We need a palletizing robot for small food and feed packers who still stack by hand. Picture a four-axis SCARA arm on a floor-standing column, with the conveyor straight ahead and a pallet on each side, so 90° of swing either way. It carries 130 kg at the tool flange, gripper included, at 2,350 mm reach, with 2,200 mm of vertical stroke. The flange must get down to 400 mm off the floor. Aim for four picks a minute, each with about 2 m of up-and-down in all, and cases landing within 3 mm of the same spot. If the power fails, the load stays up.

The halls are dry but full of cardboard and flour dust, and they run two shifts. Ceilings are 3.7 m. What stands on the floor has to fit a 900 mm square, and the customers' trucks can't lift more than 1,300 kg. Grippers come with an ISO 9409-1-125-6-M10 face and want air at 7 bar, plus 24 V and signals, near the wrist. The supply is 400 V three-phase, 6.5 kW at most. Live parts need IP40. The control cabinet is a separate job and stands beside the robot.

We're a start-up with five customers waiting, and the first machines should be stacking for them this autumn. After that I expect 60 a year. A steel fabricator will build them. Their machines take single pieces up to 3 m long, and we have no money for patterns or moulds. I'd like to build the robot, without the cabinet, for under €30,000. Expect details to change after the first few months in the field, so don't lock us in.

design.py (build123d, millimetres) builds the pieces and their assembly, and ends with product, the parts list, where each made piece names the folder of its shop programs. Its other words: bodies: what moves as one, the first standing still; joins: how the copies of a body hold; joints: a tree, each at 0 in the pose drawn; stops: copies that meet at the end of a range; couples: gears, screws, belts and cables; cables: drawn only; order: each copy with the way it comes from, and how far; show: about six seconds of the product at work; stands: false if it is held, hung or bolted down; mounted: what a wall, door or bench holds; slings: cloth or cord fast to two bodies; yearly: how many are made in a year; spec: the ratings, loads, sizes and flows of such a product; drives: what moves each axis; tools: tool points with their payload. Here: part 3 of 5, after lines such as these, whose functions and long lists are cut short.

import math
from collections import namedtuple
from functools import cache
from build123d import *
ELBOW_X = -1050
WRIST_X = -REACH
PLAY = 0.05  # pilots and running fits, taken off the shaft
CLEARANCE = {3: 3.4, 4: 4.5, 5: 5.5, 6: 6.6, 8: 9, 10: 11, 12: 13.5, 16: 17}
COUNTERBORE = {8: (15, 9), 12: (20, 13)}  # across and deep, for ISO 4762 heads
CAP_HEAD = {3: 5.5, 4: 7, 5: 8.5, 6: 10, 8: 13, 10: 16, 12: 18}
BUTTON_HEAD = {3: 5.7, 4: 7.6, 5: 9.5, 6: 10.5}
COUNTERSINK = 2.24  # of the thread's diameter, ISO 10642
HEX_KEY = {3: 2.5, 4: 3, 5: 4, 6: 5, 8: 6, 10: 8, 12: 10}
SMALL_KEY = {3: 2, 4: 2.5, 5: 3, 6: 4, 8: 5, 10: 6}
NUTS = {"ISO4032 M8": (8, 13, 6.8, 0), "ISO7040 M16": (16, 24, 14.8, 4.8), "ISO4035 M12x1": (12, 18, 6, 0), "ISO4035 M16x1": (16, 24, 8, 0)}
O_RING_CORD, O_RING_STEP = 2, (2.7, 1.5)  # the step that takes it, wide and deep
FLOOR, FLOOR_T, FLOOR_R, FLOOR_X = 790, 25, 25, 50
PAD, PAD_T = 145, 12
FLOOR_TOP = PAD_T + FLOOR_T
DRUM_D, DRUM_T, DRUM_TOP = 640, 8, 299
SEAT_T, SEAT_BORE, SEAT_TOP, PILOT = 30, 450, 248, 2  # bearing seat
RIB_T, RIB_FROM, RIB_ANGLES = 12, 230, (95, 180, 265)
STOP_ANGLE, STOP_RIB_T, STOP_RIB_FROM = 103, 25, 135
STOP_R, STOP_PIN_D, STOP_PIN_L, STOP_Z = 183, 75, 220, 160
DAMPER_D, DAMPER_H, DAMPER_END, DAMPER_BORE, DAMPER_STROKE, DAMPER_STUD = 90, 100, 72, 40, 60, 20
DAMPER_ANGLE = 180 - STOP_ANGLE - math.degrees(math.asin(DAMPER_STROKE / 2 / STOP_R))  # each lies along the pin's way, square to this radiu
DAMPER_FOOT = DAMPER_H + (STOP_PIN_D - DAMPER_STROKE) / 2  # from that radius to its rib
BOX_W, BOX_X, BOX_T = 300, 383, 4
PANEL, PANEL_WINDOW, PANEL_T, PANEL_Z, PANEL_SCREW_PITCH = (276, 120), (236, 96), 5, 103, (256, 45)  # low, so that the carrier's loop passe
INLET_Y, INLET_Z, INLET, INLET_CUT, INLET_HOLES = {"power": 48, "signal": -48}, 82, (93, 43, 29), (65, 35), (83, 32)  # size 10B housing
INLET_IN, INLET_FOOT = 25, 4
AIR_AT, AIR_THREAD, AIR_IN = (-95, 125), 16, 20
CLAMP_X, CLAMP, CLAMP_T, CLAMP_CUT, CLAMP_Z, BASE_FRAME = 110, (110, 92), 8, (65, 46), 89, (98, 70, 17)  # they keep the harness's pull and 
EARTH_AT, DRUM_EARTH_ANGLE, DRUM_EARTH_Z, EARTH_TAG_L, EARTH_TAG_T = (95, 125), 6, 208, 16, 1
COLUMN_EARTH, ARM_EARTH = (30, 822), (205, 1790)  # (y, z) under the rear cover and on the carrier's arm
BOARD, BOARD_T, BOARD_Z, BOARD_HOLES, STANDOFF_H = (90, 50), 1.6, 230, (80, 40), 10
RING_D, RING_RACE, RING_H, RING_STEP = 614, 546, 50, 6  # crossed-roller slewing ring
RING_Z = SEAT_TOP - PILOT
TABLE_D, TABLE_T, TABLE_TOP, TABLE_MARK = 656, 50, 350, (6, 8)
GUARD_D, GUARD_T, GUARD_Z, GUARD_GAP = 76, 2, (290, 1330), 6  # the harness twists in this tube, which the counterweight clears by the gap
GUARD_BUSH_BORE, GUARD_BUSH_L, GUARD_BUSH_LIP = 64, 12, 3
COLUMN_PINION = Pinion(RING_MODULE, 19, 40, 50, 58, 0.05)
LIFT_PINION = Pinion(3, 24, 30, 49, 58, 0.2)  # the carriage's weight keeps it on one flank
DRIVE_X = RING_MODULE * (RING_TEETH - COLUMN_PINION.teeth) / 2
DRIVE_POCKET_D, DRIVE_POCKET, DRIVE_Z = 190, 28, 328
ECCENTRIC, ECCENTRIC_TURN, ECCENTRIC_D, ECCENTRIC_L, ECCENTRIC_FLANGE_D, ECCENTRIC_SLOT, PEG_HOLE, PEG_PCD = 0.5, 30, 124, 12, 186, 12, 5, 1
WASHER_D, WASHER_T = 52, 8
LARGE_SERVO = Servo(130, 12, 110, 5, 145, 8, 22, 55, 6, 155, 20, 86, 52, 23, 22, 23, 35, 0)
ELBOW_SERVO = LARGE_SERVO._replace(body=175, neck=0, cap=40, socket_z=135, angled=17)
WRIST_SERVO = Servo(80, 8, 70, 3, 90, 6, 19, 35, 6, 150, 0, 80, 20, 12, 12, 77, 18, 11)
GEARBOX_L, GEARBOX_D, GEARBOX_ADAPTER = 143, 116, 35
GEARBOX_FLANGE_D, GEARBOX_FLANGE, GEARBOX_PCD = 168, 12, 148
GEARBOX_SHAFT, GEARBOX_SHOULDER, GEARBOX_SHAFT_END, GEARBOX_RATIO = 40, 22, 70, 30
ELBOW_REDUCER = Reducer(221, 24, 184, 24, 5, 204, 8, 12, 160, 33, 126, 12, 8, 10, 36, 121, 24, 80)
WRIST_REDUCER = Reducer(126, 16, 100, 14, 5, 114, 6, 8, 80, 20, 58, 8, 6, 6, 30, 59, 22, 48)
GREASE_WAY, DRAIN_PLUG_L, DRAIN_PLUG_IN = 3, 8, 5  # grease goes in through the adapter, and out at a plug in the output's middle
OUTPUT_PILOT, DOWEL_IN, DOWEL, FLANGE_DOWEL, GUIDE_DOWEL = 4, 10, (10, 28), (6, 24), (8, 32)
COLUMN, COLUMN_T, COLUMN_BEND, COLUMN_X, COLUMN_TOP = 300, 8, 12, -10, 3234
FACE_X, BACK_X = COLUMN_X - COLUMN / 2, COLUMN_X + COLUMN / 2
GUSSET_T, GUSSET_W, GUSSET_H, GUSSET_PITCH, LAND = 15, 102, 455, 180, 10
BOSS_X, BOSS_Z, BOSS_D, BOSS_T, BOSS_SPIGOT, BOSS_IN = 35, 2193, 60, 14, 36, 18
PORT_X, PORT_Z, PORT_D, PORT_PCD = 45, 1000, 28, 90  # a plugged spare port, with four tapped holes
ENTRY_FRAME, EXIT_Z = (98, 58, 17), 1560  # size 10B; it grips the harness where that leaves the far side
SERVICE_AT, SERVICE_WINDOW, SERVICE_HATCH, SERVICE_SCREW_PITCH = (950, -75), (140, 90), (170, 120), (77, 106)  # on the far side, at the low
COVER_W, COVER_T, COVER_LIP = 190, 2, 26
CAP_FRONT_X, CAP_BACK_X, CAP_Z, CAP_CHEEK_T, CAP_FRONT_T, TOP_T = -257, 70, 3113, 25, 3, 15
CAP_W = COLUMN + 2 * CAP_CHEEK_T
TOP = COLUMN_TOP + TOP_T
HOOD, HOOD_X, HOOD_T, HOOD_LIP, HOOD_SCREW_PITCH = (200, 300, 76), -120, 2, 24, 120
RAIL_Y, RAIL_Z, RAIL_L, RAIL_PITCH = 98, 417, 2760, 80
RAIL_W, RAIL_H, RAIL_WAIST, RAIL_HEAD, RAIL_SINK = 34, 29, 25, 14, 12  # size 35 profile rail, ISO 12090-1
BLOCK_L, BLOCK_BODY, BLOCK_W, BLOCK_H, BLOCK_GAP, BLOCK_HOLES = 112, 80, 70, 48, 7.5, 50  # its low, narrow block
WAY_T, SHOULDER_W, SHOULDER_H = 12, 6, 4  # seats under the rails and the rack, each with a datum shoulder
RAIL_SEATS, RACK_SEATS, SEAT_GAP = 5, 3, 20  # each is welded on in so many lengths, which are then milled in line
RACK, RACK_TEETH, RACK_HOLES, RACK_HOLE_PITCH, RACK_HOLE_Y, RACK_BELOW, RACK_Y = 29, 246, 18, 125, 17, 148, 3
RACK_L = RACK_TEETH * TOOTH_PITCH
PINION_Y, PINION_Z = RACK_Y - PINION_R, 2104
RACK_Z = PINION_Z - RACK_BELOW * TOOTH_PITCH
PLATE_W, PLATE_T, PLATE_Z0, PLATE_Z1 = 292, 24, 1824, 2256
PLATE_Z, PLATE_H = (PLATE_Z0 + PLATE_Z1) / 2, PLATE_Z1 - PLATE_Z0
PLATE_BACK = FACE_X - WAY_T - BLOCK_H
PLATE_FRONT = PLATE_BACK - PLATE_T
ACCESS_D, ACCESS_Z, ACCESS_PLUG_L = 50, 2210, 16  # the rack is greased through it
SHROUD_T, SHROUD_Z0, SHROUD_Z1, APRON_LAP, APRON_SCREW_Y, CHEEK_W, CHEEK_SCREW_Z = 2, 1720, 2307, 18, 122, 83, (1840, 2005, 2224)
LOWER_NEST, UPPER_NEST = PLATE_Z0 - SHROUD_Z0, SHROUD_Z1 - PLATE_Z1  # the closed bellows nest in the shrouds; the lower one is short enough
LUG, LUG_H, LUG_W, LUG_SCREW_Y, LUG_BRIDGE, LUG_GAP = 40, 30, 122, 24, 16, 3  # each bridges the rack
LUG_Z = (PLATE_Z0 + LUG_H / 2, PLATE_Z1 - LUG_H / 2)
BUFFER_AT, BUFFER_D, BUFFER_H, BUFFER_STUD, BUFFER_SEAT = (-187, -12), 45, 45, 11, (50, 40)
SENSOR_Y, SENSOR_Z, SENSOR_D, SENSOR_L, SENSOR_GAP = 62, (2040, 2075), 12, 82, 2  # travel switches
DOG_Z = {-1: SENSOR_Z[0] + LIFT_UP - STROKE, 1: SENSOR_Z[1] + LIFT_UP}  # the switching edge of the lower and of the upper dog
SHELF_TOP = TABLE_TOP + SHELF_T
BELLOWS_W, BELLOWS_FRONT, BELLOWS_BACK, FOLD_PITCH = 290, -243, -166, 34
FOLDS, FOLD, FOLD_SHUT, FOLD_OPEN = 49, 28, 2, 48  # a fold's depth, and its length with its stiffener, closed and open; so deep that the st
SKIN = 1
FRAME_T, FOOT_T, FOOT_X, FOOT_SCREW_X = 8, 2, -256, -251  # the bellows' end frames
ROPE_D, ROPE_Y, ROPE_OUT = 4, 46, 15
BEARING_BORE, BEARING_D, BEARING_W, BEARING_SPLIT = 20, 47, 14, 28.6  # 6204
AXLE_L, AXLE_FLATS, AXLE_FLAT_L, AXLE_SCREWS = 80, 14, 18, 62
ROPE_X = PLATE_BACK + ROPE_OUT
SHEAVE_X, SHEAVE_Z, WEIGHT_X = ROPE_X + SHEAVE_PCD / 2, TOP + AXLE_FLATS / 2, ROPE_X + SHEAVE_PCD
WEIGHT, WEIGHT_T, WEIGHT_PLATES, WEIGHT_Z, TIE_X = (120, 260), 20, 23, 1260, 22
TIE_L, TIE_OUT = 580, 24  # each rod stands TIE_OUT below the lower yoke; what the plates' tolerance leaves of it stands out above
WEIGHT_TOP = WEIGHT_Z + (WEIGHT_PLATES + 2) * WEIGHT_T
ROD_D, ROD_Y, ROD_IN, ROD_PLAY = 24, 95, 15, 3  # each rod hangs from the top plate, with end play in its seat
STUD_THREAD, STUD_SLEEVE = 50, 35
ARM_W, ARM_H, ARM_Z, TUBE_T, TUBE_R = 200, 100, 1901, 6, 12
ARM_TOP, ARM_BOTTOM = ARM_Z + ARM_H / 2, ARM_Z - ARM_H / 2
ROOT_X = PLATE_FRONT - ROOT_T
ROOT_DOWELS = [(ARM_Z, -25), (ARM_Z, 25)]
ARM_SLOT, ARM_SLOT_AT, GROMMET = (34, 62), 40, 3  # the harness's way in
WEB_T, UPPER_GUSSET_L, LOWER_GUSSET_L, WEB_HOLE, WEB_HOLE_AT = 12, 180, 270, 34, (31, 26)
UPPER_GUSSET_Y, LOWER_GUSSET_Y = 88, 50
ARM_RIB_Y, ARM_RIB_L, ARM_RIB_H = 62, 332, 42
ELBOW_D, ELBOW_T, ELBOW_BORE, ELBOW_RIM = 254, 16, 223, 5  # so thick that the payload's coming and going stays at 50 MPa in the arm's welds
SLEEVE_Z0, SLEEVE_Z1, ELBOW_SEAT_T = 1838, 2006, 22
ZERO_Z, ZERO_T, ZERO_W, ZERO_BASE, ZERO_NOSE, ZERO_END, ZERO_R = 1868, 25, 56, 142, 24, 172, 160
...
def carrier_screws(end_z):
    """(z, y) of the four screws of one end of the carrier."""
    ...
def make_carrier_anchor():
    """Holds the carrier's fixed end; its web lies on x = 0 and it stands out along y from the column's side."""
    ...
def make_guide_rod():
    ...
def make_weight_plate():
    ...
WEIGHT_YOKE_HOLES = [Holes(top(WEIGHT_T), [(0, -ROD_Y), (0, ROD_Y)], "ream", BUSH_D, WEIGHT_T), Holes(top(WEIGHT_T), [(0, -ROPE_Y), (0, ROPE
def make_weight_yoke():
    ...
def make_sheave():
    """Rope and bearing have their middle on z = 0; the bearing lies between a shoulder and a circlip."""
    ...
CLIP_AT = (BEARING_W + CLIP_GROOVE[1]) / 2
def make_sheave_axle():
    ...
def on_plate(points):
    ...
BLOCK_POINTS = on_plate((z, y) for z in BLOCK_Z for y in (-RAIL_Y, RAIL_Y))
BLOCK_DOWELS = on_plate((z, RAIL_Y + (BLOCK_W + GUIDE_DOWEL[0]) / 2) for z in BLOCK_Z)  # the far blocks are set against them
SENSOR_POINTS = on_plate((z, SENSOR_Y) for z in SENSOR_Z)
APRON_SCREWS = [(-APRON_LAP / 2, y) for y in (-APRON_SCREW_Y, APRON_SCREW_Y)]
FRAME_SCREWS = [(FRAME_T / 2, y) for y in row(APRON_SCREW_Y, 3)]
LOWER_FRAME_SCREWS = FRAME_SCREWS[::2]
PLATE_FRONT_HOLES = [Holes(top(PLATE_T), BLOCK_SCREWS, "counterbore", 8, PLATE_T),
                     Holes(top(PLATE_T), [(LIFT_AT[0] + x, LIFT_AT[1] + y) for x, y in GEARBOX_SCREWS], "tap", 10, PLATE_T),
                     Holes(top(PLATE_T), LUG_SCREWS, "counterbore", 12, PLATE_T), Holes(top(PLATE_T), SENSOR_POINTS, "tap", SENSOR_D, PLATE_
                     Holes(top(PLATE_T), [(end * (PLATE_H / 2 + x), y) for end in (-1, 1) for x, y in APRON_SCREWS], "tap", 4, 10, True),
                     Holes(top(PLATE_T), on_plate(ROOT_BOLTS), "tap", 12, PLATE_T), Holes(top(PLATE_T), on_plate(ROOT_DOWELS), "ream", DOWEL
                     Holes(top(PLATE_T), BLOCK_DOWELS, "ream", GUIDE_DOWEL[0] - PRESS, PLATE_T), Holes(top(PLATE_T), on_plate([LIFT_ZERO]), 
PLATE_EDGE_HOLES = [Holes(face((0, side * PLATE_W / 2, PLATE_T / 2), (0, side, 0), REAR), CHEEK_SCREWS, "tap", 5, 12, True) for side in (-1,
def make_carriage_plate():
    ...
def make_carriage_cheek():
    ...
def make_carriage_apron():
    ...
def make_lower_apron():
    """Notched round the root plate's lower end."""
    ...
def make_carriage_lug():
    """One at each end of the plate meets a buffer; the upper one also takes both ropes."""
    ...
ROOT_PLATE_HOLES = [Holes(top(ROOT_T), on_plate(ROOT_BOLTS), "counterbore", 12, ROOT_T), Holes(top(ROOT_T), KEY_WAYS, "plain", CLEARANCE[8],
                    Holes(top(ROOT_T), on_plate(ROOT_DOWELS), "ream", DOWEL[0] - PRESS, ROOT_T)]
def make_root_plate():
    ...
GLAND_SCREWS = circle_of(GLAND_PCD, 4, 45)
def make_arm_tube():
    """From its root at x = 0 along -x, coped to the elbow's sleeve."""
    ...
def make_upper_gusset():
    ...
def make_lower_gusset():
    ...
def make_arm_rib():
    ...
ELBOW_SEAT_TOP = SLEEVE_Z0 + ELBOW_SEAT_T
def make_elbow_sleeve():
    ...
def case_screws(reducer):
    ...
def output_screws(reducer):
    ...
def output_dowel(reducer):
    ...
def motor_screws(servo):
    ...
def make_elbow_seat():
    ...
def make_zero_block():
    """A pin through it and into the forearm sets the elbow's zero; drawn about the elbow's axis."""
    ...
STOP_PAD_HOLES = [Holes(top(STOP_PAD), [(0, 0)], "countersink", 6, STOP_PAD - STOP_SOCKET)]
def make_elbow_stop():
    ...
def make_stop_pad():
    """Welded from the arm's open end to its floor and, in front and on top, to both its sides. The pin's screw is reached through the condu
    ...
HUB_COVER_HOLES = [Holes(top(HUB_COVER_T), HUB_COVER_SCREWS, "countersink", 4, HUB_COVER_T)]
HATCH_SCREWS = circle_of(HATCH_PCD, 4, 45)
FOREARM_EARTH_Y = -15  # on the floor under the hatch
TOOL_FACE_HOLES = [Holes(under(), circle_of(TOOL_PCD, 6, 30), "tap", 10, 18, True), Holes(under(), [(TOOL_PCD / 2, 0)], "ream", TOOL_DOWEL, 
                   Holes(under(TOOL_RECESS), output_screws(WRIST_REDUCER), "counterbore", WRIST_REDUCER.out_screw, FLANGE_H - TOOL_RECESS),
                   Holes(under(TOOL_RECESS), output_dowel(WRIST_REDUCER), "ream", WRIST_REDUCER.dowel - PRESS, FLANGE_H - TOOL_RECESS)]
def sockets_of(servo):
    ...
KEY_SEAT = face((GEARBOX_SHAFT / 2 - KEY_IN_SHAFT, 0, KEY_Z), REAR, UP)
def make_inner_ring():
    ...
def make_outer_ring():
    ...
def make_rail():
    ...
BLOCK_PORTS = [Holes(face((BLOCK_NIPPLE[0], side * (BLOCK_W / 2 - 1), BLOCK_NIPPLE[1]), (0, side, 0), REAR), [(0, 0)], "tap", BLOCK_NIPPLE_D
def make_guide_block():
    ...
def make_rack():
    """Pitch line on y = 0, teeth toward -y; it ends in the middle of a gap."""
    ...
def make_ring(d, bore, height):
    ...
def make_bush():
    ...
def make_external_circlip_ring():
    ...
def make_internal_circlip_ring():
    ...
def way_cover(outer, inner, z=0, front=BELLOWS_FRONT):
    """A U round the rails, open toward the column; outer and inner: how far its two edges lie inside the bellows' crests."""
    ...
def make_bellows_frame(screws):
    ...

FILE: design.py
def bellows(length, nest, cap):
    """From its frame, which stands on the carriage at z = 0, to its foot. The folds that aren't drawn out lie gathered in the shroud's nest and under the cap."""
    drawn_out = round((length - nest - cap) / FOLD_PITCH)
    nested = round((FOLDS - drawn_out) * (nest - FRAME_T) / (nest - FRAME_T + cap - FOOT_T))
    runs = ((FRAME_T, nest, nested), (nest, length - cap, drawn_out), (length - cap, length - FOOT_T, FOLDS - drawn_out - nested))
    creases = [z0 + (z1 - z0) * k / (2 * folds) for z0, z1, folds in runs for k in range(2 * folds)] + [length - FOOT_T]
    with BuildPart() as cover:
        loft([way_cover(FOLD * (k % 2), FOLD * (k % 2) + SKIN, z) for k, z in enumerate(creases)], ruled=True)
        extrude(way_cover(0, FOLD + SKIN, length, FOOT_X), FOOT_T, dir=DOWN)
        drill(Holes(top(length), FOOT_SCREWS, "plain", CLEARANCE[4], FOOT_T))
    return cover.part


@cache
def make_lower_bellows():
    return bellows(PLATE_Z0 - SHELF_TOP, LOWER_NEST, FOOT_T)


@cache
def make_upper_bellows():
    return bellows(COLUMN_TOP - PLATE_Z1, UPPER_NEST, CAP_H)


def carrier_section():
    with BuildSketch() as section:
        RectangleRounded(*CARRIER, 3)
        Rectangle(CARRIER[0] - 2 * CARRIER_T, CARRIER[1] - 2 * CARRIER_T, mode=Mode.SUBTRACT)
    return section.sketch


@cache
def make_cable_carrier():
    """A closed energy chain, about the middle of its loop. Its links aren't drawn"""
    with BuildPart() as chain:
        revolve(Pos(CARRIER_R, 0) * carrier_section(), Axis.Y, 180)
        for side, end_z in ((-1, MOVING_END_Z), (1, FIXED_END_Z)):
            extrude(Pos(side * CARRIER_R, 0) * carrier_section(), end_z - END_LINK - LOOP_Z)
    return chain.part


END_LINK_HOLES = Holes(face((-CARRIER[0] / 2, -CARRIER_Y, 0), FRONT, UP), carrier_screws(0), "tap", 6, CARRIER_T)


@cache
def make_carrier_end_link():
    """Its mouth lies on z = 0; both rows of cables are tied to the comb between them."""
    (t, h), inside = COMB, CARRIER[1] - 2 * CARRIER_T
    with BuildPart() as link:
        extrude(carrier_section(), -END_LINK)
        Box(t, inside, 2 * h)
        with GridLocations(1, inside / 8, 1, 7):
            Box(t, t, h, align=ON, mode=Mode.SUBTRACT)
        drill(END_LINK_HOLES)
    return link.part


def entry_frame(size, cables, middle=0):
    """middle: how far its own lies out from that of the two main rows."""
    with BuildPart() as entry:
        with BuildSketch():
            RectangleRounded(*size[:2], 3)
            for lane in cables.values():
                with Locations((lane.at - HARNESS_W / 2, lane.out - middle)):
                    Circle(lane.d / 2, mode=Mode.SUBTRACT)
            with Locations(*corners(*INLET_HOLES)):
                Circle(CLEARANCE[5] / 2, mode=Mode.SUBTRACT)
        extrude(amount=size[2])
    return entry.part


@cache
def make_entry_frame():
    return entry_frame(ENTRY_FRAME, LANES)


@cache
def make_base_entry_frame():
    return entry_frame(BASE_FRAME, LANES | COLUMN_LANES, CLAMP_Z - INLET_Z)


@cache
def make_guard_bush():
    """Rounds a mouth of the guard tube, in which it sits 0.1 tight."""
    with BuildPart() as bush:
        revolve(turned(stepped((GUARD_D - 2 * GUARD_T + 2 * PLAY, -GUARD_BUSH_L, 0), (GUARD_D, 0, GUARD_BUSH_LIP), (GUARD_BUSH_BORE, GUARD_BUSH_LIP, -GUARD_BUSH_L))), Axis.Z)
        ends = bush.faces().filter_by(Axis.Z).sort_by(Axis.Z)
        fillet([*ends[0].edges(), *ends[-1].edges()], GUARD_BUSH_LIP / 2)
    return bush.part


@cache
def make_conduit_gland(wall):
    """Its spigot lines the hole in the wall under it."""
    d, t = GLAND_FLANGE
    with BuildPart() as gland:
        revolve(turned(stepped((GLAND_HOLE - 0.5, -wall, 0), (d, 0, t), (GLAND_D, t, GLAND_H), (CONDUIT_D + 0.5, GLAND_H, t), (GLAND_BORE, t, -wall))), Axis.Z)
        drill(Holes(top(t), GLAND_SCREWS, "plain", CLEARANCE[4], t))
    return gland.part


@cache
def make_grommet():
    (w, h), lip = ARM_SLOT, GROMMET
    with BuildPart() as grommet:
        for z, thick, out in ((-lip, lip, lip), (0, TUBE_T, 0), (TUBE_T, lip, lip)):
            with BuildSketch(top(z)):
                SlotOverall(h + 2 * out, w + 2 * out)
                SlotOverall(h - 2 * lip, w - 2 * lip, mode=Mode.SUBTRACT)
            extrude(amount=thick)
    return grommet.part


@cache
def make_blanking_plug(hole, length):
    """A cup with a lip; its two ribs stand 0.3 proud of the hole."""
    r = hole / 2
    ribs = [(r + proud, -share * length) for share in (0.7, 0.35) for proud in (0.3, -0.5)]
    with BuildPart() as plug:
        revolve(turned([(0, -length), (r - 0.5, -length), *ribs, (r - 0.5, 0), *stepped((hole + 4, 0, 1), (hole - 5, 1, 2 - length)), (0, 2 - length)]), Axis.Z)
    return plug.part


@cache
def make_o_ring(bore):
    with BuildPart() as ring:
        Torus((bore + O_RING_CORD) / 2, O_RING_CORD / 2)
    return ring.part


@cache
def make_elbow_seal():
    """A V-ring on the hub's collar; its lip runs on the sleeve's rim."""
    r, gap = SEAL_BORE / 2, SLEEVE_Z0 - HUB_Z1
    with BuildPart() as seal:
        revolve(turned([(r, 0), (SEAL_D / 2, 0), (SEAL_D / 2, gap / 2), (r + 5, gap / 2 + 1), (SEAL_D / 2, gap - 1), (SEAL_D / 2 - 1, gap + SEAL_PRELOAD), (r, gap / 2 + 2)]), Axis.Z)
    return seal.part


@cache
def make_buffer():
    with BuildPart() as buffer:
        Cylinder(BUFFER_D / 2, BUFFER_H, align=ON)
        fillet(buffer.faces().sort_by(Axis.Z)[-1].edges(), 4)
        Cylinder(4, BUFFER_STUD, align=UNDER)
    return buffer.part


@cache
def make_swing_damper():
    r, end, floor = DAMPER_D / 2, DAMPER_END / 2, DAMPER_STUD / 2
    with BuildPart() as damper:
        with BuildSketch(Plane.XZ):
            with BuildLine():
                ThreePointArc((end, 0), (r, DAMPER_H / 2), (end, DAMPER_H))
                Polyline((end, DAMPER_H), *stepped((DAMPER_BORE, DAMPER_H, floor), (0, floor, -DAMPER_STUD), (12, -DAMPER_STUD, 0)), (end, 0))
            make_face()
        revolve(axis=Axis.Z)
    return damper.part


@cache
def make_rope_stud():
    with BuildPart() as stud:
        Cylinder(4, STUD_THREAD, align=UNDER)
        Cylinder(4.5, STUD_SLEEVE, align=ON)
    return stud.part


@cache
def make_eye_bolt():
    """M20; the eye turns on its bolt toward the sling. Drawn in one"""
    with BuildPart() as bolt:
        Cylinder(10, 30, align=UNDER)
        Cylinder(20, 6, align=ON)
        with Locations(top(6)):
            Cone(19.5, 4.5, 8, align=ON)
        with Locations(Location((0, 0, 35), (90, 0, 0))):
            Torus(28, 8)
    return bolt.part


@cache
def make_travel_switch():
    with BuildPart() as switch:
        Cylinder(SENSOR_D / 2, SENSOR_L, align=ON)
    return switch.part


@cache
def make_inlet():
    """A bulkhead housing with its keyed pin insert."""
    (l, w, h), (cut_l, cut_w) = INLET, INLET_CUT
    with BuildPart() as inlet:
        Box(l, w, INLET_FOOT, align=ON)
        with BuildSketch():
            RectangleRounded(cut_l + 8, w, 4)
        extrude(amount=h)
        Box(cut_l - 2, cut_w - 2, INLET_IN, align=UNDER)
        with BuildSketch(top(h)) as mouth:
            Rectangle(cut_l, cut_w)
            chamfer(mouth.vertices().group_by(Axis.X)[0], 6)
        extrude(amount=-h / 2, mode=Mode.SUBTRACT)
        with Locations(top(h / 2)), GridLocations(8, 7, 6, 4):
            Cylinder(1.25, 10, align=ON)
        drill(Holes(top(INLET_FOOT), corners(*INLET_HOLES), "plain", CLEARANCE[4], INLET_FOOT))
    return inlet.part


@cache
def make_air_union():
    with BuildPart() as union:
        with BuildSketch():
            RegularPolygon(9.5, 6, major_radius=False)
        extrude(amount=5)
        Cylinder(AIR_THREAD / 2, 10, align=ON)
        Cylinder(AIR_THREAD / 2, AIR_IN, align=UNDER)
        Hole(LANES["air"].d / 2)
    return union.part


@cache
def make_tool_socket():
    d, t = TOOL_SOCKET_FLANGE
    with BuildPart() as socket:
        Cylinder(d / 2, t, align=ON)
        Cylinder(AIR_THREAD / 2, TOOL_SOCKET_IN, align=UNDER)
        with BuildSketch(top(t)):  # the room for an M12 plug, round the keyed insert
            Circle(6)
            Circle(4.2, mode=Mode.SUBTRACT)
            with Locations((0, 4.2)):
                Rectangle(1, 1.5)
        extrude(amount=-9, mode=Mode.SUBTRACT)
    return socket.part


@cache
def make_grease_nipple(d):
    bead = GREASE_NIPPLE_HEAD / 2
    with BuildPart() as nipple:
        Cylinder(d / 2, GREASE_NIPPLE_DEEP, align=UNDER)
        chamfer(nipple.edges().group_by(Axis.Z)[0], 0.6)
        with BuildSketch():
            RegularPolygon((d + 1) / 2, 6, major_radius=False, rotation=30)
        extrude(amount=GREASE_NIPPLE_BODY)
        revolve(Pos(Z=GREASE_NIPPLE_BODY) * turned([(0, 0), (3, 0), (2.45, 1.4), (2.45, 2.8), (bead, 3.8), (bead, 4.9), (1.6, 7.5), (0, 7.5)]), Axis.Z)
        with Locations(top(GREASE_NIPPLE_BODY)):
            Cylinder(1.25, GREASE_NIPPLE_DEEP + GREASE_NIPPLE_BODY, align=UNDER, mode=Mode.SUBTRACT)
    return nipple.part


@cache
def make_drain_plug():
    with BuildPart() as plug:
        Cylinder(GREASE_NIPPLE_D / 2, DRAIN_PLUG_L, align=UNDER)
        with BuildSketch():
            RegularPolygon(2, 6, major_radius=False)
        extrude(amount=-DRAIN_PLUG_L / 2, mode=Mode.SUBTRACT)
    return plug.part


@cache
def make_earth_tag():
    with BuildPart() as tag:
        with BuildSketch():
            Circle(5)
            Rectangle(EARTH_TAG_L, 5, align=(Align.MIN, Align.CENTER))
            Circle(CLEARANCE[5] / 2, mode=Mode.SUBTRACT)
        extrude(amount=EARTH_TAG_T)
    return tag.part


@cache
def make_standoff():
    with BuildPart() as standoff:
        with BuildSketch():
            RegularPolygon(2.75, 6, major_radius=False)
        extrude(amount=STANDOFF_H)
        Cylinder(1.5, PANEL_T - 1, align=UNDER)
        drill(Holes(top(STANDOFF_H), [(0, 0)], "plain", 3, 6, True))
    return standoff.part


# ================================================================ bought: fasteners
SCREWS = {  # standard, thread, length; grade 10.9 or better, and they go in with medium threadlocker, but for the earth screws, whose toothed tags lock them
    "Ring bolt": ("ISO4762", 12, 55), "Table bolt": ("ISO4762", 12, 55), "Panel screw": ("ISO7380", 4, 10), "Inlet screw": ("ISO4762", 4, 10),
    "Board screw": ("ISO7380", 3, 6), "Earth screw": ("ISO7380", 5, 6), "Drum earth screw": ("ISO7380", 5, 10), "Rail screw": ("ISO4762", 8, 25), "Rack screw": ("ISO4762", 8, 30),
    "Column gearbox screw": ("ISO4762", 10, 35), "Column motor screw": ("ISO4762", 8, 25), "Column pinion screw": ("ISO10642", 10, 30),
    "Cover screw": ("ISO7380", 5, 10), "Top screw": ("ISO10642", 8, 25), "Cap screw": ("ISO7380", 5, 12), "Hood screw": ("ISO7380", 5, 10),
    "Axle screw": ("ISO4762", 8, 25), "Foot screw": ("ISO4762", 4, 10), "Anchor screw": ("ISO7380", 6, 10), "Dog screw": ("ISO4762", 5, 20), "Entry screw": ("ISO4762", 5, 25),
    "Block screw": ("ISO4762", 8, 25), "Root bolt": ("ISO4762", 12, 25), "Lug screw": ("ISO4762", 12, 25), "Apron screw": ("ISO7380", 4, 10), "Cheek screw": ("ISO7380", 5, 10),
    "Lift gearbox screw": ("ISO4762", 10, 30), "Lift motor screw": ("ISO4762", 8, 25), "Lift pinion screw": ("ISO10642", 10, 25), "Bracket screw": ("ISO7380", 6, 10),
    "Elbow case screw": ("ISO4762", 8, 65), "Elbow motor screw": ("ISO4762", 8, 20), "Arm gland screw": ("ISO4762", 4, 16), "Stop screw": ("ISO10642", 6, 20),
    "Hub bolt": ("ISO4762", 12, 40), "Hub cover screw": ("ISO10642", 4, 12), "Forearm gland screw": ("ISO4762", 4, 16), "Hatch screw": ("ISO7380", 4, 10), "Air cover screw": ("ISO10642", 4, 12),
    "Wrist case screw": ("ISO4762", 6, 50), "Wrist motor screw": ("ISO4762", 6, 16), "Flange screw": ("ISO4762", 8, 35),
}

@cache
def make_screw(standard, d, length):
    with BuildPart() as screw:
        if standard == "ISO4762":
            height, key = d, HEX_KEY[d]
            head = [(CAP_HEAD[d] / 2, 0), (CAP_HEAD[d] / 2, 0.9 * d), (CAP_HEAD[d] / 2 - 0.1 * d, d)]
        elif standard == "ISO7380":
            height, key = 0.55 * d, SMALL_KEY[d]
            head = [(BUTTON_HEAD[d] / 2, 0), (BUTTON_HEAD[d] / 2, 0.1 * d), (BUTTON_HEAD[d] * 0.4, 0.35 * d), (key * 0.65, height)]
        else:
            height, key = 0, SMALL_KEY[d]
            head = [(COUNTERSINK * d / 2, 0)]
        neck = 0 if height else (1 - COUNTERSINK) * d / 2
        revolve(turned([(0, -length), (d / 2 - 0.5, -length), (d / 2, 0.5 - length), (d / 2, neck), *head, (0, height)]), Axis.Z)
        with BuildSketch(top(height)):
            RegularPolygon(key / 2, 6, major_radius=False)
        extrude(amount=-0.4 * d, mode=Mode.SUBTRACT)
    return screw.part


@cache
def make_nut(name):
    d, flats, height, collar = NUTS[name]
    with BuildPart() as nut:
        with BuildSketch():
            RegularPolygon(flats / 2, 6, major_radius=False)
        extrude(amount=height)
        Cylinder(0.47 * flats, height + collar, align=ON)
        Hole(d / 2)
    return nut.part


@cache
def make_dowel(d, length):
    with BuildPart() as dowel:
        Cylinder(d / 2, length, align=ON)
        chamfer(dowel.edges().filter_by(GeomType.CIRCLE), d / 10)
    return dowel.part


@cache
def make_tie_rod():
    with BuildPart() as rod:
        Cylinder(8, TIE_L, align=UNDER)
    return rod.part


# ================================================================ where every copy stands, and the body that carries it
AT, BODIES = {}, {}


def put(body, name, *places):
    """Enters copies of a piece, and gives their names."""
    before = AT.setdefault(name, [])
    names = [f"{name}-{len(before) + k + 1}" for k in range(len(places))]
    before += places
    BODIES.setdefault(body, []).extend(names)
    return names


def frame(origin, out, x_dir):
    return face(origin, out, x_dir).location


def on(place, points, z=0):
    return [place * Pos(x, y, z) for x, y in points]


def seated(place, holes, z=0):
    """Screws in a piece's holes; z: the thickness of what they hold on it."""
    return on(place * holes.face.location, holes.points, z - (COUNTERBORE[holes.size][1] if holes.kind == "counterbore" else 0))


def earth(body, place):
    """A tag under its screw; gives both copies."""
    return put(body, "Earth tag", place), put(body, "Earth screw", place * Pos(Z=EARTH_TAG_T))


FLIP = Rot(X=180)
put("base", "Floor plate", Pos(FLOOR_X, 0, PAD_T))
put("base", "Foot pad", *(Pos(FLOOR_X, 0, 0) * corner for corner in FLOOR_CORNERS))
put("base", "Drum", Pos(Z=FLOOR_TOP))
put("base", "Drum rib", *(Rot(Z=a) * frame((0, RIB_T / 2, FLOOR_TOP), NEAR, REAR) for a in RIB_ANGLES))
put("base", "Stop rib", *(Rot(Z=side * DAMPER_ANGLE) * frame((0, STOP_RIB_T / 2 - side * (DAMPER_FOOT + STOP_RIB_T / 2), FLOOR_TOP), NEAR, REAR) for side in (-1, 1)))
put("base", "Swing damper", *(Rot(Z=side * DAMPER_ANGLE) * frame((DAMPER_R, -side * DAMPER_FOOT, STOP_Z), (0, side, 0), REAR) for side in (-1, 1)))
put("base", "Clamp plate", frame((CLAMP_X, 0, CLAMP_Z), REAR, FAR))
put("base", "Base entry frame", frame((CLAMP_X + CLAMP_T + BASE_FRAME[2], 0, CLAMP_Z), FRONT, NEAR))
CLAMP_SCREWS = put("base", "Entry screw", *seated(AT["Clamp plate"][0], CLAMP_PLATE_HOLES[0], BASE_FRAME[2]))
put("base", "Base zero lug", frame((0, DRUM_D / 2, DRUM_TOP), REAR, FAR))
put("base", "Bearing seat", Pos(Z=SEAT_TOP - SEAT_T))
put("base", "Connector box", Pos(Z=FLOOR_TOP))
put("base", "Box lid", Pos(Z=FLOOR_TOP + BOX_H))
PANEL_AT, BATTERY_AT = (frame((BOX_X, 0, z), REAR, FAR) for z in (PANEL_Z, BOARD_Z))
BOARD_AT = BATTERY_AT * Pos(Z=-STANDOFF_H) * FLIP
put("base", "Connector plate", PANEL_AT)
put("base", "Battery cover", BATTERY_AT)
put("base", "Panel screw", *on(PANEL_AT, PANEL_SCREWS, PANEL_T), *on(BATTERY_AT, BATTERY_SCREWS, PANEL_T))
put("base", "Power inlet", PANEL_AT * Pos(*INLET_AT["power"], PANEL_T))
put("base", "Signal inlet", PANEL_AT * Pos(*INLET_AT["signal"], PANEL_T))
put("base", "Inlet screw", *on(PANEL_AT, INLET_SCREWS, PANEL_T + INLET_FOOT))
put("base", "Air union", PANEL_AT * Pos(*AIR_INLET, PANEL_T))
put("base", "Union nut", PANEL_AT * Pos(*AIR_INLET) * FLIP)
EARTHS = {"panel": earth("base", PANEL_AT * Pos(*EARTH_STUD) * Rot(Y=180))}
put("base", "Earth tag", *seated(AT["Drum"][0], DRUM_HOLES[-1]))
put("base", "Drum earth screw", AT["Earth tag"][1] * Pos(Z=EARTH_TAG_T))
put("base", "Standoff", *(place * FLIP for place in on(BATTERY_AT, BOARD_SCREWS)))
put("base", "Battery board", BOARD_AT)
put("base", "Board screw", *on(BOARD_AT, BOARD_SCREWS, BOARD_T))
put("base", "Slewing inner ring", Pos(Z=RING_Z))
put("base", "Ring bolt", *on(Pos(Z=RING_Z + RING_H - COUNTERBORE[12][1]), INNER_BOLTS))

TABLE_AT = Pos(Z=TABLE_TOP - TABLE_T)
put("column", "Slewing outer ring", Pos(Z=RING_Z))
put("column", "Turntable", TABLE_AT)
put("column", "Table bolt", *seated(TABLE_AT, TURNTABLE_HOLES[0]))
TABLE_GREASE = put("column", "Grease nipple", *on(Pos(Z=TABLE_TOP), TABLE_NIPPLES))
TABLE_PLUGS = put("column", "Access plug", *seated(TABLE_AT, TURNTABLE_HOLES[2]))
put("column", "Eccentric bush", Pos(DRIVE_X, -ECCENTRIC, TABLE_TOP - DRIVE_POCKET))
put("column", "Guard tube", Pos(Z=GUARD_Z[0]))
put("column", "Guard bush", Pos(Z=GUARD_Z[0]) * FLIP, Pos(Z=GUARD_Z[1]))
put("column", "Stop pin", Pos(-STOP_R, 0, TABLE_TOP - STOP_PIN_L))
put("column", "Near column half", Pos(Z=TABLE_TOP))
put("column", "Far column half", Pos(Z=TABLE_TOP))
put("column", "Foot gusset", *(frame((COLUMN_X + x + side * GUSSET_T / 2, side * COLUMN / 2, TABLE_TOP), (-side, 0, 0), UP) for side in (-1, 1) for x in row(GUSSET_PITCH, 2)))
COLUMN_FACE = frame((FACE_X, 0, 0), FRONT, UP)
RAIL_POINTS = [(RAIL_Z + RAIL_L / 2, y) for y in (-RAIL_Y, RAIL_Y)]
RACK_MIDDLE = RACK_Z + RACK_L / 2
put("column", "Rail seat", *(place * Rot(Z=a) * Pos(X=x) for place, a in zip(on(COLUMN_FACE, RAIL_POINTS), (180, 0)) for x in row(RAIL_SEAT_PITCH, RAIL_SEATS)))
put("column", "Rail", *on(COLUMN_FACE, RAIL_POINTS, WAY_T))
put("column", "Rail screw", *(screw for rail in AT["Rail"] for screw in on(rail, RAIL_SCREWS, RAIL_H - RAIL_SINK)))
put("column", "Rack seat", *(COLUMN_FACE * Pos(RACK_MIDDLE + x, RACK_Y + RACK_SEAT_Y) * Rot(Z=180) for x, _ in RACK_DOWELS))
put("column", "Rack", COLUMN_FACE * Pos(RACK_MIDDLE, RACK_Y, WAY_T))
RACK_PINS = put("column", "Guide dowel", *on(AT["Rack"][0], RACK_DOWELS, 1 - WAY_T))
put("column", "Rack screw", *on(AT["Rack"][0], RACK_SCREWS, RACK - COUNTERBORE[8][1]))
put("column", "Switch dog", *(frame((FACE_X, SENSOR_Y, z), FRONT, (0, 0, way)) for way, z in DOG_Z.items()))
put("column", "Dog screw", *(screw for dog in AT["Switch dog"] for screw in on(dog, DOG_SCREWS, WAY_T)))
put("column", "Bellows shelf", Pos(Z=TABLE_TOP))
put("column", "Buffer seat", Pos(FACE_X, BUFFER_AT[1], SHELF_TOP), Pos(FACE_X, BUFFER_AT[1], COLUMN_TOP) * FLIP)
put("column", "Buffer", *(buffer for seat in AT["Buffer seat"] for buffer in seated(seat, BUFFER_SEAT_HOLES[0])))
put("column", "Hoist boss", *(frame((BOSS_X, side * COLUMN / 2, BOSS_Z), (0, side, 0), REAR) for side in (-1, 1)))
put("column", "Eye bolt", *(boss * Pos(Z=BOSS_T) for boss in AT["Hoist boss"]))
put("column", "Cap cheek", *(frame((CAP_FRONT_X, y, CAP_Z), NEAR, REAR) for y in (-COLUMN / 2, CAP_W / 2)))
put("column", "Cap front", frame((CAP_FRONT_X, 0, CAP_Z), FRONT, UP))
put("column", "Cap screw", *on(AT["Cap front"][0], CAP_SCREWS, CAP_FRONT_T))
put("column", "Top plate", Pos(Z=COLUMN_TOP))
put("column", "Top screw", *on(Pos(Z=TOP), TOP_SCREWS + ROD_SCREWS))
put("column", "Sheave hood", Pos(HOOD_X, 0, TOP))
put("column", "Hood screw", *on(Pos(Z=TOP), HOOD_SCREWS, HOOD_T))
put("column", "Cover back", Pos())
put("column", "Cover side", *(frame((0, y, 0), NEAR, REAR) for y in (-COVER_W / 2, COVER_W / 2 + COVER_T)))
put("column", "Cover screw", *on(Pos(Z=TABLE_TOP), COVER_FOOT_SCREWS, COVER_T), *on(frame((BACK_X, 0, 0), REAR, FAR), [(y, COVER_TOP_Z) for _, y in COVER_FOOT_SCREWS], COVER_T))
put("column", "Port plug", frame((PORT_X, -COLUMN / 2, PORT_Z), NEAR, REAR))
put("column", "Entry frame", frame((FIXED_RUN_X, COLUMN / 2, EXIT_Z), FAR, UP))
EXIT_SCREWS = put("column", "Entry screw", *on(AT["Entry frame"][0], corners(*INLET_HOLES), ENTRY_FRAME[2]))
put("column", "Column hatch", frame((SERVICE_AT[1], COLUMN / 2, SERVICE_AT[0]), FAR, UP))
put("column", "Hatch screw", *on(AT["Column hatch"][0], SERVICE_SCREWS, HATCH_T))
EARTHS["column"] = earth("column", frame((BACK_X, *COLUMN_EARTH), REAR, DOWN))
put("column", "Carrier anchor", Pos(X=FIXED_RUN_X - CARRIER[0] / 2))
put("column", "Cable carrier", Pos(CARRIER_X + CARRIER_R, CARRIER_Y, LOOP_Z))
put("column", "Carrier end link", Pos(FIXED_RUN_X, CARRIER_Y, FIXED_END_Z))
put("column", "Anchor screw", *seated(AT["Carrier end link"][0], END_LINK_HOLES, BRACKET_T))
put("column", "Lower bellows", Pos(Z=PLATE_Z0) * FLIP)
put("column", "Upper bellows", Pos(Z=PLATE_Z1))
put("column", "Foot screw", *on(Pos(Z=SHELF_TOP), FOOT_SCREWS, FOOT_T), *on(Pos(Z=COLUMN_TOP) * FLIP, FOOT_SCREWS, FOOT_T))

put("column", "Guide rod", *on(Pos(Z=TABLE_TOP - ROD_IN), ROD_SCREWS))
put("column", "Axle screw", *on(Pos(Z=TOP), AXLE_SCREW_POINTS, AXLE_FLATS))
for name, side in (("near sheave", -1), ("far sheave", 1)):
    axle = frame((SHEAVE_X, side * ROPE_Y, SHEAVE_Z), (0, side, 0), UP)
    put("column", "Sheave axle", axle)
    put("column", "Circlip", *(axle * Pos(Z=z - EXTERNAL_CIRCLIP_T / 2) for z in (-CLIP_AT, CLIP_AT)))
    put("column", "Sheave bearing inner ring", axle * Pos(Z=-BEARING_W / 2))
    put(name, "Sheave bearing outer ring", axle * Pos(Z=-BEARING_W / 2))
    put(name, "Sheave", axle)
    put(name, "Bore circlip", axle * Pos(Z=BEARING_W / 2))
WEIGHT_ENDS = [Pos(WEIGHT_X, 0, WEIGHT_Z) * FLIP, Pos(WEIGHT_X, 0, WEIGHT_TOP)]
TIES, WEIGHT_ROPES = [(-TIE_X, 0), (TIE_X, 0)], [(0, -ROPE_Y), (0, ROPE_Y)]
put("counterweight", "Weight yoke", *(end * Pos(Z=-WEIGHT_T) for end in WEIGHT_ENDS))
put("counterweight", "Weight plate", *(Pos(WEIGHT_X, 0, WEIGHT_Z + (k + 1) * WEIGHT_T) for k in range(WEIGHT_PLATES)))
put("counterweight", "Guide bush", *(bush for end in WEIGHT_ENDS for bush in seated(end, WEIGHT_YOKE_HOLES[0], -WEIGHT_T)))
put("counterweight", "Tie rod", *on(Pos(WEIGHT_X, 0, WEIGHT_Z - TIE_OUT + TIE_L), TIES))
put("counterweight", "Tie nut", *(nut for end in WEIGHT_ENDS for nut in on(end, TIES)))
WEIGHT_STUD_Z, CARRIAGE_STUD_Z = WEIGHT_TOP + STUD_THREAD - WEIGHT_T + 2, LUG_Z[1] + STUD_THREAD / 2
WEIGHT_STUDS = put("counterweight", "Rope stud", *on(Pos(WEIGHT_X, 0, WEIGHT_STUD_Z), WEIGHT_ROPES))
WEIGHT_STUD_NUTS = put("counterweight", "Rope nut", *on(WEIGHT_ENDS[1], WEIGHT_ROPES))

PLATE_AT = frame((PLATE_BACK, 0, PLATE_Z), FRONT, UP)
put("carriage", "Carriage plate", PLATE_AT)
put("carriage", "Guide block", *on(PLATE_AT, BLOCK_POINTS, -BLOCK_H))
put("carriage", "Block nipple", *(nipple for block, port in zip(AT["Guide block"], 2 * BLOCK_PORTS) for nipple in seated(block, port)))
BLOCK_PINS = put("carriage", "Guide dowel", *on(PLATE_AT, BLOCK_DOWELS, PLATE_T - GUIDE_DOWEL[1]))
put("carriage", "Block screw", *seated(PLATE_AT, PLATE_FRONT_HOLES[0]))
PLATE_PLUG = put("carriage", "Access plug", PLATE_AT * Pos(ACCESS_Z - PLATE_Z, 0, PLATE_T))
put("carriage", "Carriage lug", *(frame((PLATE_BACK, 0, z), REAR, DOWN) for z in LUG_Z))
put("carriage", "Lug screw", *seated(PLATE_AT, PLATE_FRONT_HOLES[2]))
CARRIAGE_STUDS = put("carriage", "Rope stud", *on(Pos(ROPE_X, 0, CARRIAGE_STUD_Z), WEIGHT_ROPES))
UPPER_ROPE_NUTS = put("carriage", "Rope nut", *on(Pos(ROPE_X, 0, LUG_Z[1]), WEIGHT_ROPES, LUG_H / 2))
LOWER_ROPE_NUTS = put("carriage", "Rope nut", *on(Pos(ROPE_X, 0, LUG_Z[1]) * FLIP, WEIGHT_ROPES, LUG_H / 2))
put("carriage", "Travel switch", *on(PLATE_AT, SENSOR_POINTS, SENSOR_GAP - BLOCK_H))
put("carriage", "Switch nut", *on(PLATE_AT, SENSOR_POINTS, PLATE_T))
for name, a, screws in (("Carriage apron", 0, FRAME_SCREWS), ("Lower apron", 180, LOWER_FRAME_SCREWS)):
    put("carriage", name, PLATE_AT * Rot(Z=a) * Pos(PLATE_H / 2, 0, PLATE_T))
    put("carriage", "Apron screw", *on(AT[name][0], APRON_SCREWS + screws, SHROUD_T))
put("carriage", "Carriage cheek", *(PLATE_AT * PLATE_EDGE_HOLES[1].face.offset(z).location for z in (-PLATE_W - SHROUD_T, 0)))
put("carriage", "Cheek screw", *(screw for edge in PLATE_EDGE_HOLES for screw in seated(PLATE_AT, edge, SHROUD_T)))
put("carriage", "Root plate", PLATE_AT * Pos(Z=PLATE_T))
put("carriage", "Root bolt", *seated(AT["Root plate"][0], ROOT_PLATE_HOLES[0]))
ROOT_PINS = put("carriage", "Dowel", *on(PLATE_AT, on_plate(ROOT_DOWELS), PLATE_T - DOWEL[1] / 2))
put("carriage", "Arm tube", Pos(ROOT_X, 0, ARM_Z))
put("carriage", "Upper gusset", *(frame((ROOT_X, y - WEB_T / 2, ARM_TOP), FAR, FRONT) for y in (-UPPER_GUSSET_Y, UPPER_GUSSET_Y)))
put("carriage", "Lower gusset", *(frame((ROOT_X, y + WEB_T / 2, ARM_BOTTOM), NEAR, FRONT) for y in (-LOWER_GUSSET_Y, LOWER_GUSSET_Y)))
put("carriage", "Arm rib", *(frame((ELBOW_X + chord(ELBOW_D, ARM_RIB_Y - WEB_T / 2), y + WEB_T / 2, ARM_TOP), NEAR, REAR) for y in (-ARM_RIB_Y, ARM_RIB_Y)))
put("carriage", "Elbow sleeve", Pos(ELBOW_X, 0, SLEEVE_Z0))
put("carriage", "Elbow seat", Pos(ELBOW_X, 0, SLEEVE_Z0))
put("carriage", "Zero block", Pos(ELBOW_X, 0, ZERO_Z))
put("carriage", "Elbow stop", Pos(ELBOW_STOP_X, 0, ARM_BOTTOM - ELBOW_STOP_OUT))
put("carriage", "Stop pad", Pos(ELBOW_STOP_X, 0, ARM_BOTTOM + TUBE_T))
put("carriage", "Stop screw", *seated(AT["Stop pad"][0], STOP_PAD_HOLES[0]))
put("carriage", "Grommet", frame((ROOT_X - ARM_SLOT_AT, ARM_W / 2 - TUBE_T, ARM_Z), FAR, UP))
put("carriage", "Carrier arm", frame((ROOT_X - WEB_T, 0, 0), REAR, FAR))
EARTHS["arm"] = earth("carriage", frame((ROOT_X, *ARM_EARTH), REAR, UP))
put("carriage", "Carrier bracket", Pos(X=CARRIER_X - CARRIER[0] / 2))
put("carriage", "Carrier end link", Pos(CARRIER_X, CARRIER_Y, MOVING_END_Z))
put("carriage", "Lower bellows frame", *AT["Lower bellows"])
put("carriage", "Upper bellows frame", *AT["Upper bellows"])
put("carriage", "Bracket screw", *seated(AT["Carrier end link"][1], END_LINK_HOLES, BRACKET_T))
put("carriage", "Arm gland", Pos(CONDUIT_X[0], 0, ARM_TOP))
put("carriage", "Arm gland screw", *on(AT["Arm gland"][0], GLAND_SCREWS, GLAND_FLANGE[1]))

HUB_AT = Pos(ELBOW_X, 0, HUB_Z1 + HUB_COLLAR - HUB_T)
put("forearm", "Hub sleeve", Pos(ELBOW_X, 0, HUB_Z0))
put("forearm", "Hub disc", HUB_AT)
put("forearm", "Hub ring", Pos(ELBOW_X, 0, HUB_RING_Z))
put("forearm", "Hub bolt", *on(HUB_AT * FLIP, output_screws(ELBOW_REDUCER)))
HUB_PIN = put("forearm", "Dowel", *on(HUB_AT, output_dowel(ELBOW_REDUCER), HUB_T - OUTPUT_PILOT + DOWEL_IN - 1 - DOWEL[1]))
put("forearm", "Elbow seal", Pos(ELBOW_X, 0, HUB_Z1))
put("forearm", "Hub cover", Pos(ELBOW_X, 0, HUB_Z0) * FLIP)
put("forearm", "Hub cover screw", *seated(AT["Hub cover"][0], HUB_COVER_HOLES[0]))
put("forearm", "Forearm tube", Pos(FOREARM_X, 0, FOREARM_Z))
put("forearm", "Side rib", *(Pos(ELBOW_X, 0, z) * side for side in (FLIP, Pos()) for z in SIDE_RIB_Z))
put("forearm", "Forearm doubler", Pos(ELBOW_X, 0, FOREARM_BOTTOM - WEB_T))
put("forearm", "Gland pad", Pos(CONDUIT_X[1], 0, FOREARM_TOP))
put("forearm", "Forearm gland", Pos(CONDUIT_X[1], 0, FOREARM_TOP + GLAND_PAD[2]))
put("forearm", "Forearm gland screw", *on(AT["Forearm gland"][0], GLAND_SCREWS, GLAND_FLANGE[1]))
put("forearm", "Hatch", Pos(HATCH_X, 0, FOREARM_TOP))
put("forearm", "Hatch screw", *on(AT["Hatch"][0], HATCH_SCREWS, HATCH_T))
EARTHS["forearm"] = earth("forearm", Pos(HATCH_X, FOREARM_EARTH_Y, FOREARM_BOTTOM + TUBE_T))
put("forearm", "Air cover", Pos(AIR_X, 0, FOREARM_TOP), Pos(AIR_X, 0, FOREARM_BOTTOM) * FLIP)
put("forearm", "Air cover screw", *(screw for cover in AT["Air cover"] for screw in on(cover, HATCH_SCREWS, PANEL_T)))
put("forearm", "Air union", AT["Air cover"][0] * Pos(Z=PANEL_T))  # for the gripper
put("forearm", "Tool socket", AT["Air cover"][1] * Pos(Z=PANEL_T))
put("forearm", "Union nut", *(cover * FLIP for cover in AT["Air cover"]))
put("forearm", "Wrist housing", Pos(WRIST_X, 0, WRIST_Z0))
put("forearm", "Zero lug", frame((WRIST_X, WRIST_D / 2, WRIST_Z0), FRONT, FAR))
put("flange", "Tool flange", Pos(WRIST_X, 0, FLANGE_Z))
put("flange", "Flange screw", *seated(AT["Tool flange"][0], TOOL_FACE_HOLES[2]))
put("flange", "Flange dowel", *on(AT["Tool flange"][0], output_dowel(WRIST_REDUCER), FLANGE_H - OUTPUT_PILOT + DOWEL_IN - 1 - FLANGE_DOWEL[1]))

SERVO_PARTS = ("case", "stator", "brake", "encoder")
MOTOR, PLUGS, GEARBOX, GREASE = {}, {}, {}, {}  # the copies of each axis' units


def mount_servo(axis, body, name, servo, place, plug):
    MOTOR[axis] = [*(put(body, f"{name} {part}", place)[0] for part in SERVO_PARTS), *put(f"{axis} rotor", f"{name} rotor", place)]
    PLUGS[axis] = put(body, plug, *(place * socket.location for socket in sockets_of(servo)))
    put(body, f"{axis.capitalize()} motor screw", *on(place, motor_screws(servo), servo.flange))
    return [tuple((place * socket.location * Pos(Z=servo.plug)).position) for socket in sockets_of(servo)]


def mount_planetary(axis, body, size, place):
    """A servo, its gearbox and a pinion; gives where the power and the encoder cable end."""
    shaft, pinion_at = f"{axis} pinion", place * Pos(Z=-GEARBOX_SHOULDER - size.length)
    GEARBOX[axis] = put(body, "Gearbox case", place) + put(shaft, "Gearbox output", place) + put(f"{axis} rotor", "Gearbox input", place)
    put(body, f"{axis.capitalize()} gearbox screw", *on(place, GEARBOX_SCREWS, GEARBOX_FLANGE))
    put(shaft, "Key", place * KEY_SEAT.location)
    put(shaft, f"{axis.capitalize()} pinion", pinion_at)
    put(shaft, "Pinion washer", pinion_at * FLIP)
    put(shaft, f"{axis.capitalize()} pinion screw", pinion_at * FLIP * Pos(Z=WASHER_T))
    return mount_servo(axis, body, "Large servo", LARGE_SERVO, place * Pos(Z=GEARBOX_L), "Motor plug")


def mount_cycloidal(axis, body, moved, reducer, servo, place, plug):
    """A servo, its adapter and a reducer; gives where the power and the encoder cable end."""
    name, adapter = axis.capitalize(), place * Pos(Z=reducer.flange)
    GEARBOX[axis] = put(body, f"{name} reducer case", place) + put(moved, f"{name} reducer output", place) + put(f"{axis} rotor", f"{name} reducer input", place)
    put(body, f"{name} adapter", adapter)
    GREASE[axis] = put(body, "Grease nipple", adapter * Pos(0, reducer.nipple_r, reducer.adapter)), put(moved, "Drain plug", place * Pos(Z=DRAIN_PLUG_IN - DRAIN_PLUG_L - reducer.reach) * FLIP)
    put(body, f"{name} case screw", *on(adapter, case_screws(reducer), reducer.adapter))
    put(body, f"{name} case O-ring", adapter * Pos(Z=O_RING_STEP[1] / 2))
    put(body, f"{name} motor O-ring", adapter * Pos(Z=reducer.adapter - O_RING_STEP[1] / 2))
    return mount_servo(axis, body, f"{name} servo", servo, adapter * Pos(Z=reducer.adapter), plug)


LEAD_ENDS = {"column": mount_planetary("column", "column", COLUMN_PINION, frame((DRIVE_X, 0, DRIVE_Z), UP, REAR)),
             "lift": mount_planetary("lift", "carriage", LIFT_PINION, frame((PLATE_FRONT, PINION_Y, PINION_Z), FRONT, FAR)),
             "elbow": mount_cycloidal("elbow", "carriage", "forearm", ELBOW_REDUCER, ELBOW_SERVO, Pos(ELBOW_X, 0, ELBOW_SEAT_TOP), "Motor plug"),
             "wrist": mount_cycloidal("wrist", "forearm", "flange", WRIST_REDUCER, WRIST_SERVO, Pos(WRIST_X, 0, WRIST_Z0 + WRIST_LIP), "Wrist plug")}

if __name__ == "__main__":
    assembly = Compound(children=[
        AT["Lower bellows"][0] * make_lower_bellows(),  # Lower bellows-1
        AT["Upper bellows"][0] * make_upper_bellows(),  # Upper bellows-1
        AT["Cable carrier"][0] * make_cable_carrier(),  # Cable carrier-1
        AT["Lower bellows frame"][0] * make_bellows_frame(LOWER_FRAME_SCREWS),  # Lower bellows frame-1
        AT["Upper bellows frame"][0] * make_bellows_frame(FRAME_SCREWS),  # Upper bellows frame-1
        *[place * make_carrier_end_link() for place in AT["Carrier end link"]],  # Carrier end link
        AT["Floor plate"][0] * make_floor_plate(),  # Floor plate-1
        *[place * make_foot_pad() for place in AT["Foot pad"]],  # Foot pad
        AT["Drum"][0] * make_drum(),  # Drum-1
        *[place * make_drum_rib() for place in AT["Drum rib"]],  # Drum rib

        *[place * make_stop_rib() for place in AT["Stop rib"]],  # Stop rib
        *[place * make_swing_damper() for place in AT["Swing damper"]],  # Swing damper
        AT["Clamp plate"][0] * make_clamp_plate(),  # Clamp plate-1
        AT["Base entry frame"][0] * make_base_entry_frame(),  # Base entry frame-1
        AT["Base zero lug"][0] * make_zero_lug(),  # Base zero lug-1
        AT["Bearing seat"][0] * make_bearing_seat(),  # Bearing seat-1
        AT["Connector box"][0] * make_connector_box(),  # Connector box-1
        AT["Box lid"][0] * make_box_lid(),  # Box lid-1
        AT["Connector plate"][0] * make_connector_plate(),  # Connector plate-1
        AT["Battery cover"][0] * make_battery_cover(),  # Battery cover-1
        *[place * make_screw(*SCREWS["Panel screw"]) for place in AT["Panel screw"]],  # Panel screw
        AT["Power inlet"][0] * make_inlet(),  # Power inlet-1
        AT["Signal inlet"][0] * make_inlet(),  # Signal inlet-1
        *[place * make_screw(*SCREWS["Inlet screw"]) for place in AT["Inlet screw"]],  # Inlet screw
        *[place * make_air_union() for place in AT["Air union"]],  # Air union
        *[place * make_nut("ISO4035 M16x1") for place in AT["Union nut"]],  # Union nut
        *[place * make_screw(*SCREWS["Earth screw"]) for place in AT["Earth screw"]],  # Earth screw
        AT["Drum earth screw"][0] * make_screw(*SCREWS["Drum earth screw"]),  # Drum earth screw-1
        *[place * make_earth_tag() for place in AT["Earth tag"]],  # Earth tag
        *[place * make_standoff() for place in AT["Standoff"]],  # Standoff
        AT["Battery board"][0] * make_battery_board(),  # Battery board-1
        *[place * make_screw(*SCREWS["Board screw"]) for place in AT["Board screw"]],  # Board screw
        AT["Slewing inner ring"][0] * make_inner_ring(),  # Slewing inner ring-1
        *[place * make_screw(*SCREWS["Ring bolt"]) for place in AT["Ring bolt"]],  # Ring bolt
        AT["Slewing outer ring"][0] * make_outer_ring(),  # Slewing outer ring-1
        AT["Turntable"][0] * make_turntable(),  # Turntable-1
        *[place * make_screw(*SCREWS["Table bolt"]) for place in AT["Table bolt"]],  # Table bolt
        *[place * make_grease_nipple(GREASE_NIPPLE_D) for place in AT["Grease nipple"]],  # Grease nipple
        AT["Eccentric bush"][0] * make_eccentric_bush(),  # Eccentric bush-1
        AT["Guard tube"][0] * make_guard_tube(),  # Guard tube-1
        *[place * make_guard_bush() for place in AT["Guard bush"]],  # Guard bush
        AT["Stop pin"][0] * make_stop_pin(),  # Stop pin-1
        AT["Near column half"][0] * make_near_column_half(),  # Near column half-1
        AT["Far column half"][0] * make_far_column_half(),  # Far column half-1
        *[place * make_foot_gusset() for place in AT["Foot gusset"]],  # Foot gusset
        *[place * make_rail_seat() for place in AT["Rail seat"]],  # Rail seat
        *[place * make_rail() for place in AT["Rail"]],  # Rail
        *[place * make_screw(*SCREWS["Rail screw"]) for place in AT["Rail screw"]],  # Rail screw
        *[place * make_rack_seat() for place in AT["Rack seat"]],  # Rack seat
        AT["Rack"][0] * make_rack(),  # Rack-1
        *[place * make_dowel(*GUIDE_DOWEL) for place in AT["Guide dowel"]],  # Guide dowel
        *[place * make_screw(*SCREWS["Rack screw"]) for place in AT["Rack screw"]],  # Rack screw
        *[place * make_switch_dog() for place in AT["Switch dog"]],  # Switch dog
        *[place * make_screw(*SCREWS["Dog screw"]) for place in AT["Dog screw"]],  # Dog screw
        AT["Bellows shelf"][0] * make_bellows_shelf(),  # Bellows shelf-1
        *[place * make_buffer_seat() for place in AT["Buffer seat"]],  # Buffer seat
        *[place * make_buffer() for place in AT["Buffer"]],  # Buffer
        *[place * make_hoist_boss() for place in AT["Hoist boss"]],  # Hoist boss
        *[place * make_eye_bolt() for place in AT["Eye bolt"]],  # Eye bolt
        *[place * make_cap_cheek() for place in AT["Cap cheek"]],  # Cap cheek
        AT["Cap front"][0] * make_cap_front(),  # Cap front-1
        *[place * make_screw(*SCREWS["Cap screw"]) for place in AT["Cap screw"]],  # Cap screw
        AT["Top plate"][0] * make_top_plate(),  # Top plate-1
        *[place * make_screw(*SCREWS["Top screw"]) for place in AT["Top screw"]],  # Top screw
        AT["Sheave hood"][0] * make_sheave_hood(),  # Sheave hood-1
        *[place * make_screw(*SCREWS["Hood screw"]) for place in AT["Hood screw"]],  # Hood screw
        AT["Cover back"][0] * make_cover_back(),  # Cover back-1
        *[place * make_cover_side() for place in AT["Cover side"]],  # Cover side
        *[place * make_screw(*SCREWS["Cover screw"]) for place in AT["Cover screw"]],  # Cover screw
        AT["Port plug"][0] * make_blanking_plug(PORT_D, COLUMN_T),  # Port plug-1
        AT["Entry frame"][0] * make_entry_frame(),  # Entry frame-1
        *[place * make_screw(*SCREWS["Entry screw"]) for place in AT["Entry screw"]],  # Entry screw
        AT["Column hatch"][0] * make_column_hatch(),  # Column hatch-1
        AT["Carrier anchor"][0] * make_carrier_anchor(),  # Carrier anchor-1
        *[place * make_screw(*SCREWS["Anchor screw"]) for place in AT["Anchor screw"]],  # Anchor screw
        *[place * make_screw(*SCREWS["Foot screw"]) for place in AT["Foot screw"]],  # Foot screw
        *[place * make_guide_rod() for place in AT["Guide rod"]],  # Guide rod
        *[place * make_screw(*SCREWS["Axle screw"]) for place in AT["Axle screw"]],  # Axle screw
        *[place * make_sheave_axle() for place in AT["Sheave axle"]],  # Sheave axle
        *[place * make_external_circlip_ring() for place in AT["Circlip"]],  # Circlip
        *[place * make_ring(BEARING_SPLIT, BEARING_BORE, BEARING_W) for place in AT["Sheave bearing inner ring"]],  # Sheave bearing inner ring
        *[place * make_ring(BEARING_D, BEARING_SPLIT + 2 * PLAY, BEARING_W) for place in AT["Sheave bearing outer ring"]],  # Sheave bearing outer ring
        *[place * make_sheave() for place in AT["Sheave"]],  # Sheave
        *[place * make_internal_circlip_ring() for place in AT["Bore circlip"]],  # Bore circlip
        *[place * make_weight_yoke() for place in AT["Weight yoke"]],  # Weight yoke
        *[place * make_weight_plate() for place in AT["Weight plate"]],  # Weight plate
        *[place * make_bush() for place in AT["Guide bush"]],  # Guide bush
        *[place * make_tie_rod() for place in AT["Tie rod"]],  # Tie rod
        *[place * make_nut("ISO7040 M16") for place in AT["Tie nut"]],  # Tie nut
        *[place * make_rope_stud() for place in AT["Rope stud"]],  # Rope stud
        *[place * make_nut("ISO4032 M8") for place in AT["Rope nut"]],  # Rope nut
        AT["Carriage plate"][0] * make_carriage_plate(),  # Carriage plate-1
        *[place * make_guide_block() for place in AT["Guide block"]],  # Guide block
        *[place * make_grease_nipple(BLOCK_NIPPLE_D) for place in AT["Block nipple"]],  # Block nipple
        *[place * make_screw(*SCREWS["Block screw"]) for place in AT["Block screw"]],  # Block screw
        *[place * make_blanking_plug(ACCESS_D, ACCESS_PLUG_L) for place in AT["Access plug"]],  # Access plug
        *[place * make_carriage_lug() for place in AT["Carriage lug"]],  # Carriage lug
        *[place * make_screw(*SCREWS["Lug screw"]) for place in AT["Lug screw"]],  # Lug screw
        *[place * make_travel_switch() for place in AT["Travel switch"]],  # Travel switch
        *[place * make_nut("ISO4035 M12x1") for place in AT["Switch nut"]],  # Switch nut
        AT["Carriage apron"][0] * make_carriage_apron(),  # Carriage apron-1
        AT["Lower apron"][0] * make_lower_apron(),  # Lower apron-1
        *[place * make_screw(*SCREWS["Apron screw"]) for place in AT["Apron screw"]],  # Apron screw
        *[place * make_carriage_cheek() for place in AT["Carriage cheek"]],  # Carriage cheek
        *[place * make_screw(*SCREWS["Cheek screw"]) for place in AT["Cheek screw"]],  # Cheek screw
        AT["Root plate"][0] * make_root_plate(),  # Root plate-1
        *[place * make_screw(*SCREWS["Root bolt"]) for place in AT["Root bolt"]],  # Root bolt
        *[place * make_dowel(*DOWEL) for place in AT["Dowel"]],  # Dowel
        AT["Arm tube"][0] * make_arm_tube(),  # Arm tube-1
        *[place * make_upper_gusset() for place in AT["Upper gusset"]],  # Upper gusset
        *[place * make_lower_gusset() for place in AT["Lower gusset"]],  # Lower gusset
        *[place * make_arm_rib() for place in AT["Arm rib"]],  # Arm rib
        AT["Elbow sleeve"][0] * make_elbow_sleeve(),  # Elbow sleeve-1
        AT["Elbow seat"][0] * make_elbow_seat(),  # Elbow seat-1
        AT["Zero block"][0] * make_zero_block(),  # Zero block-1
        AT["Elbow stop"][0] * make_elbow_stop(),  # Elbow stop-1
        AT["Stop pad"][0] * make_stop_pad(),  # Stop pad-1
        AT["Stop screw"][0] * make_screw(*SCREWS["Stop screw"]),  # Stop screw-1
        AT["Grommet"][0] * make_grommet(),  # Grommet-1
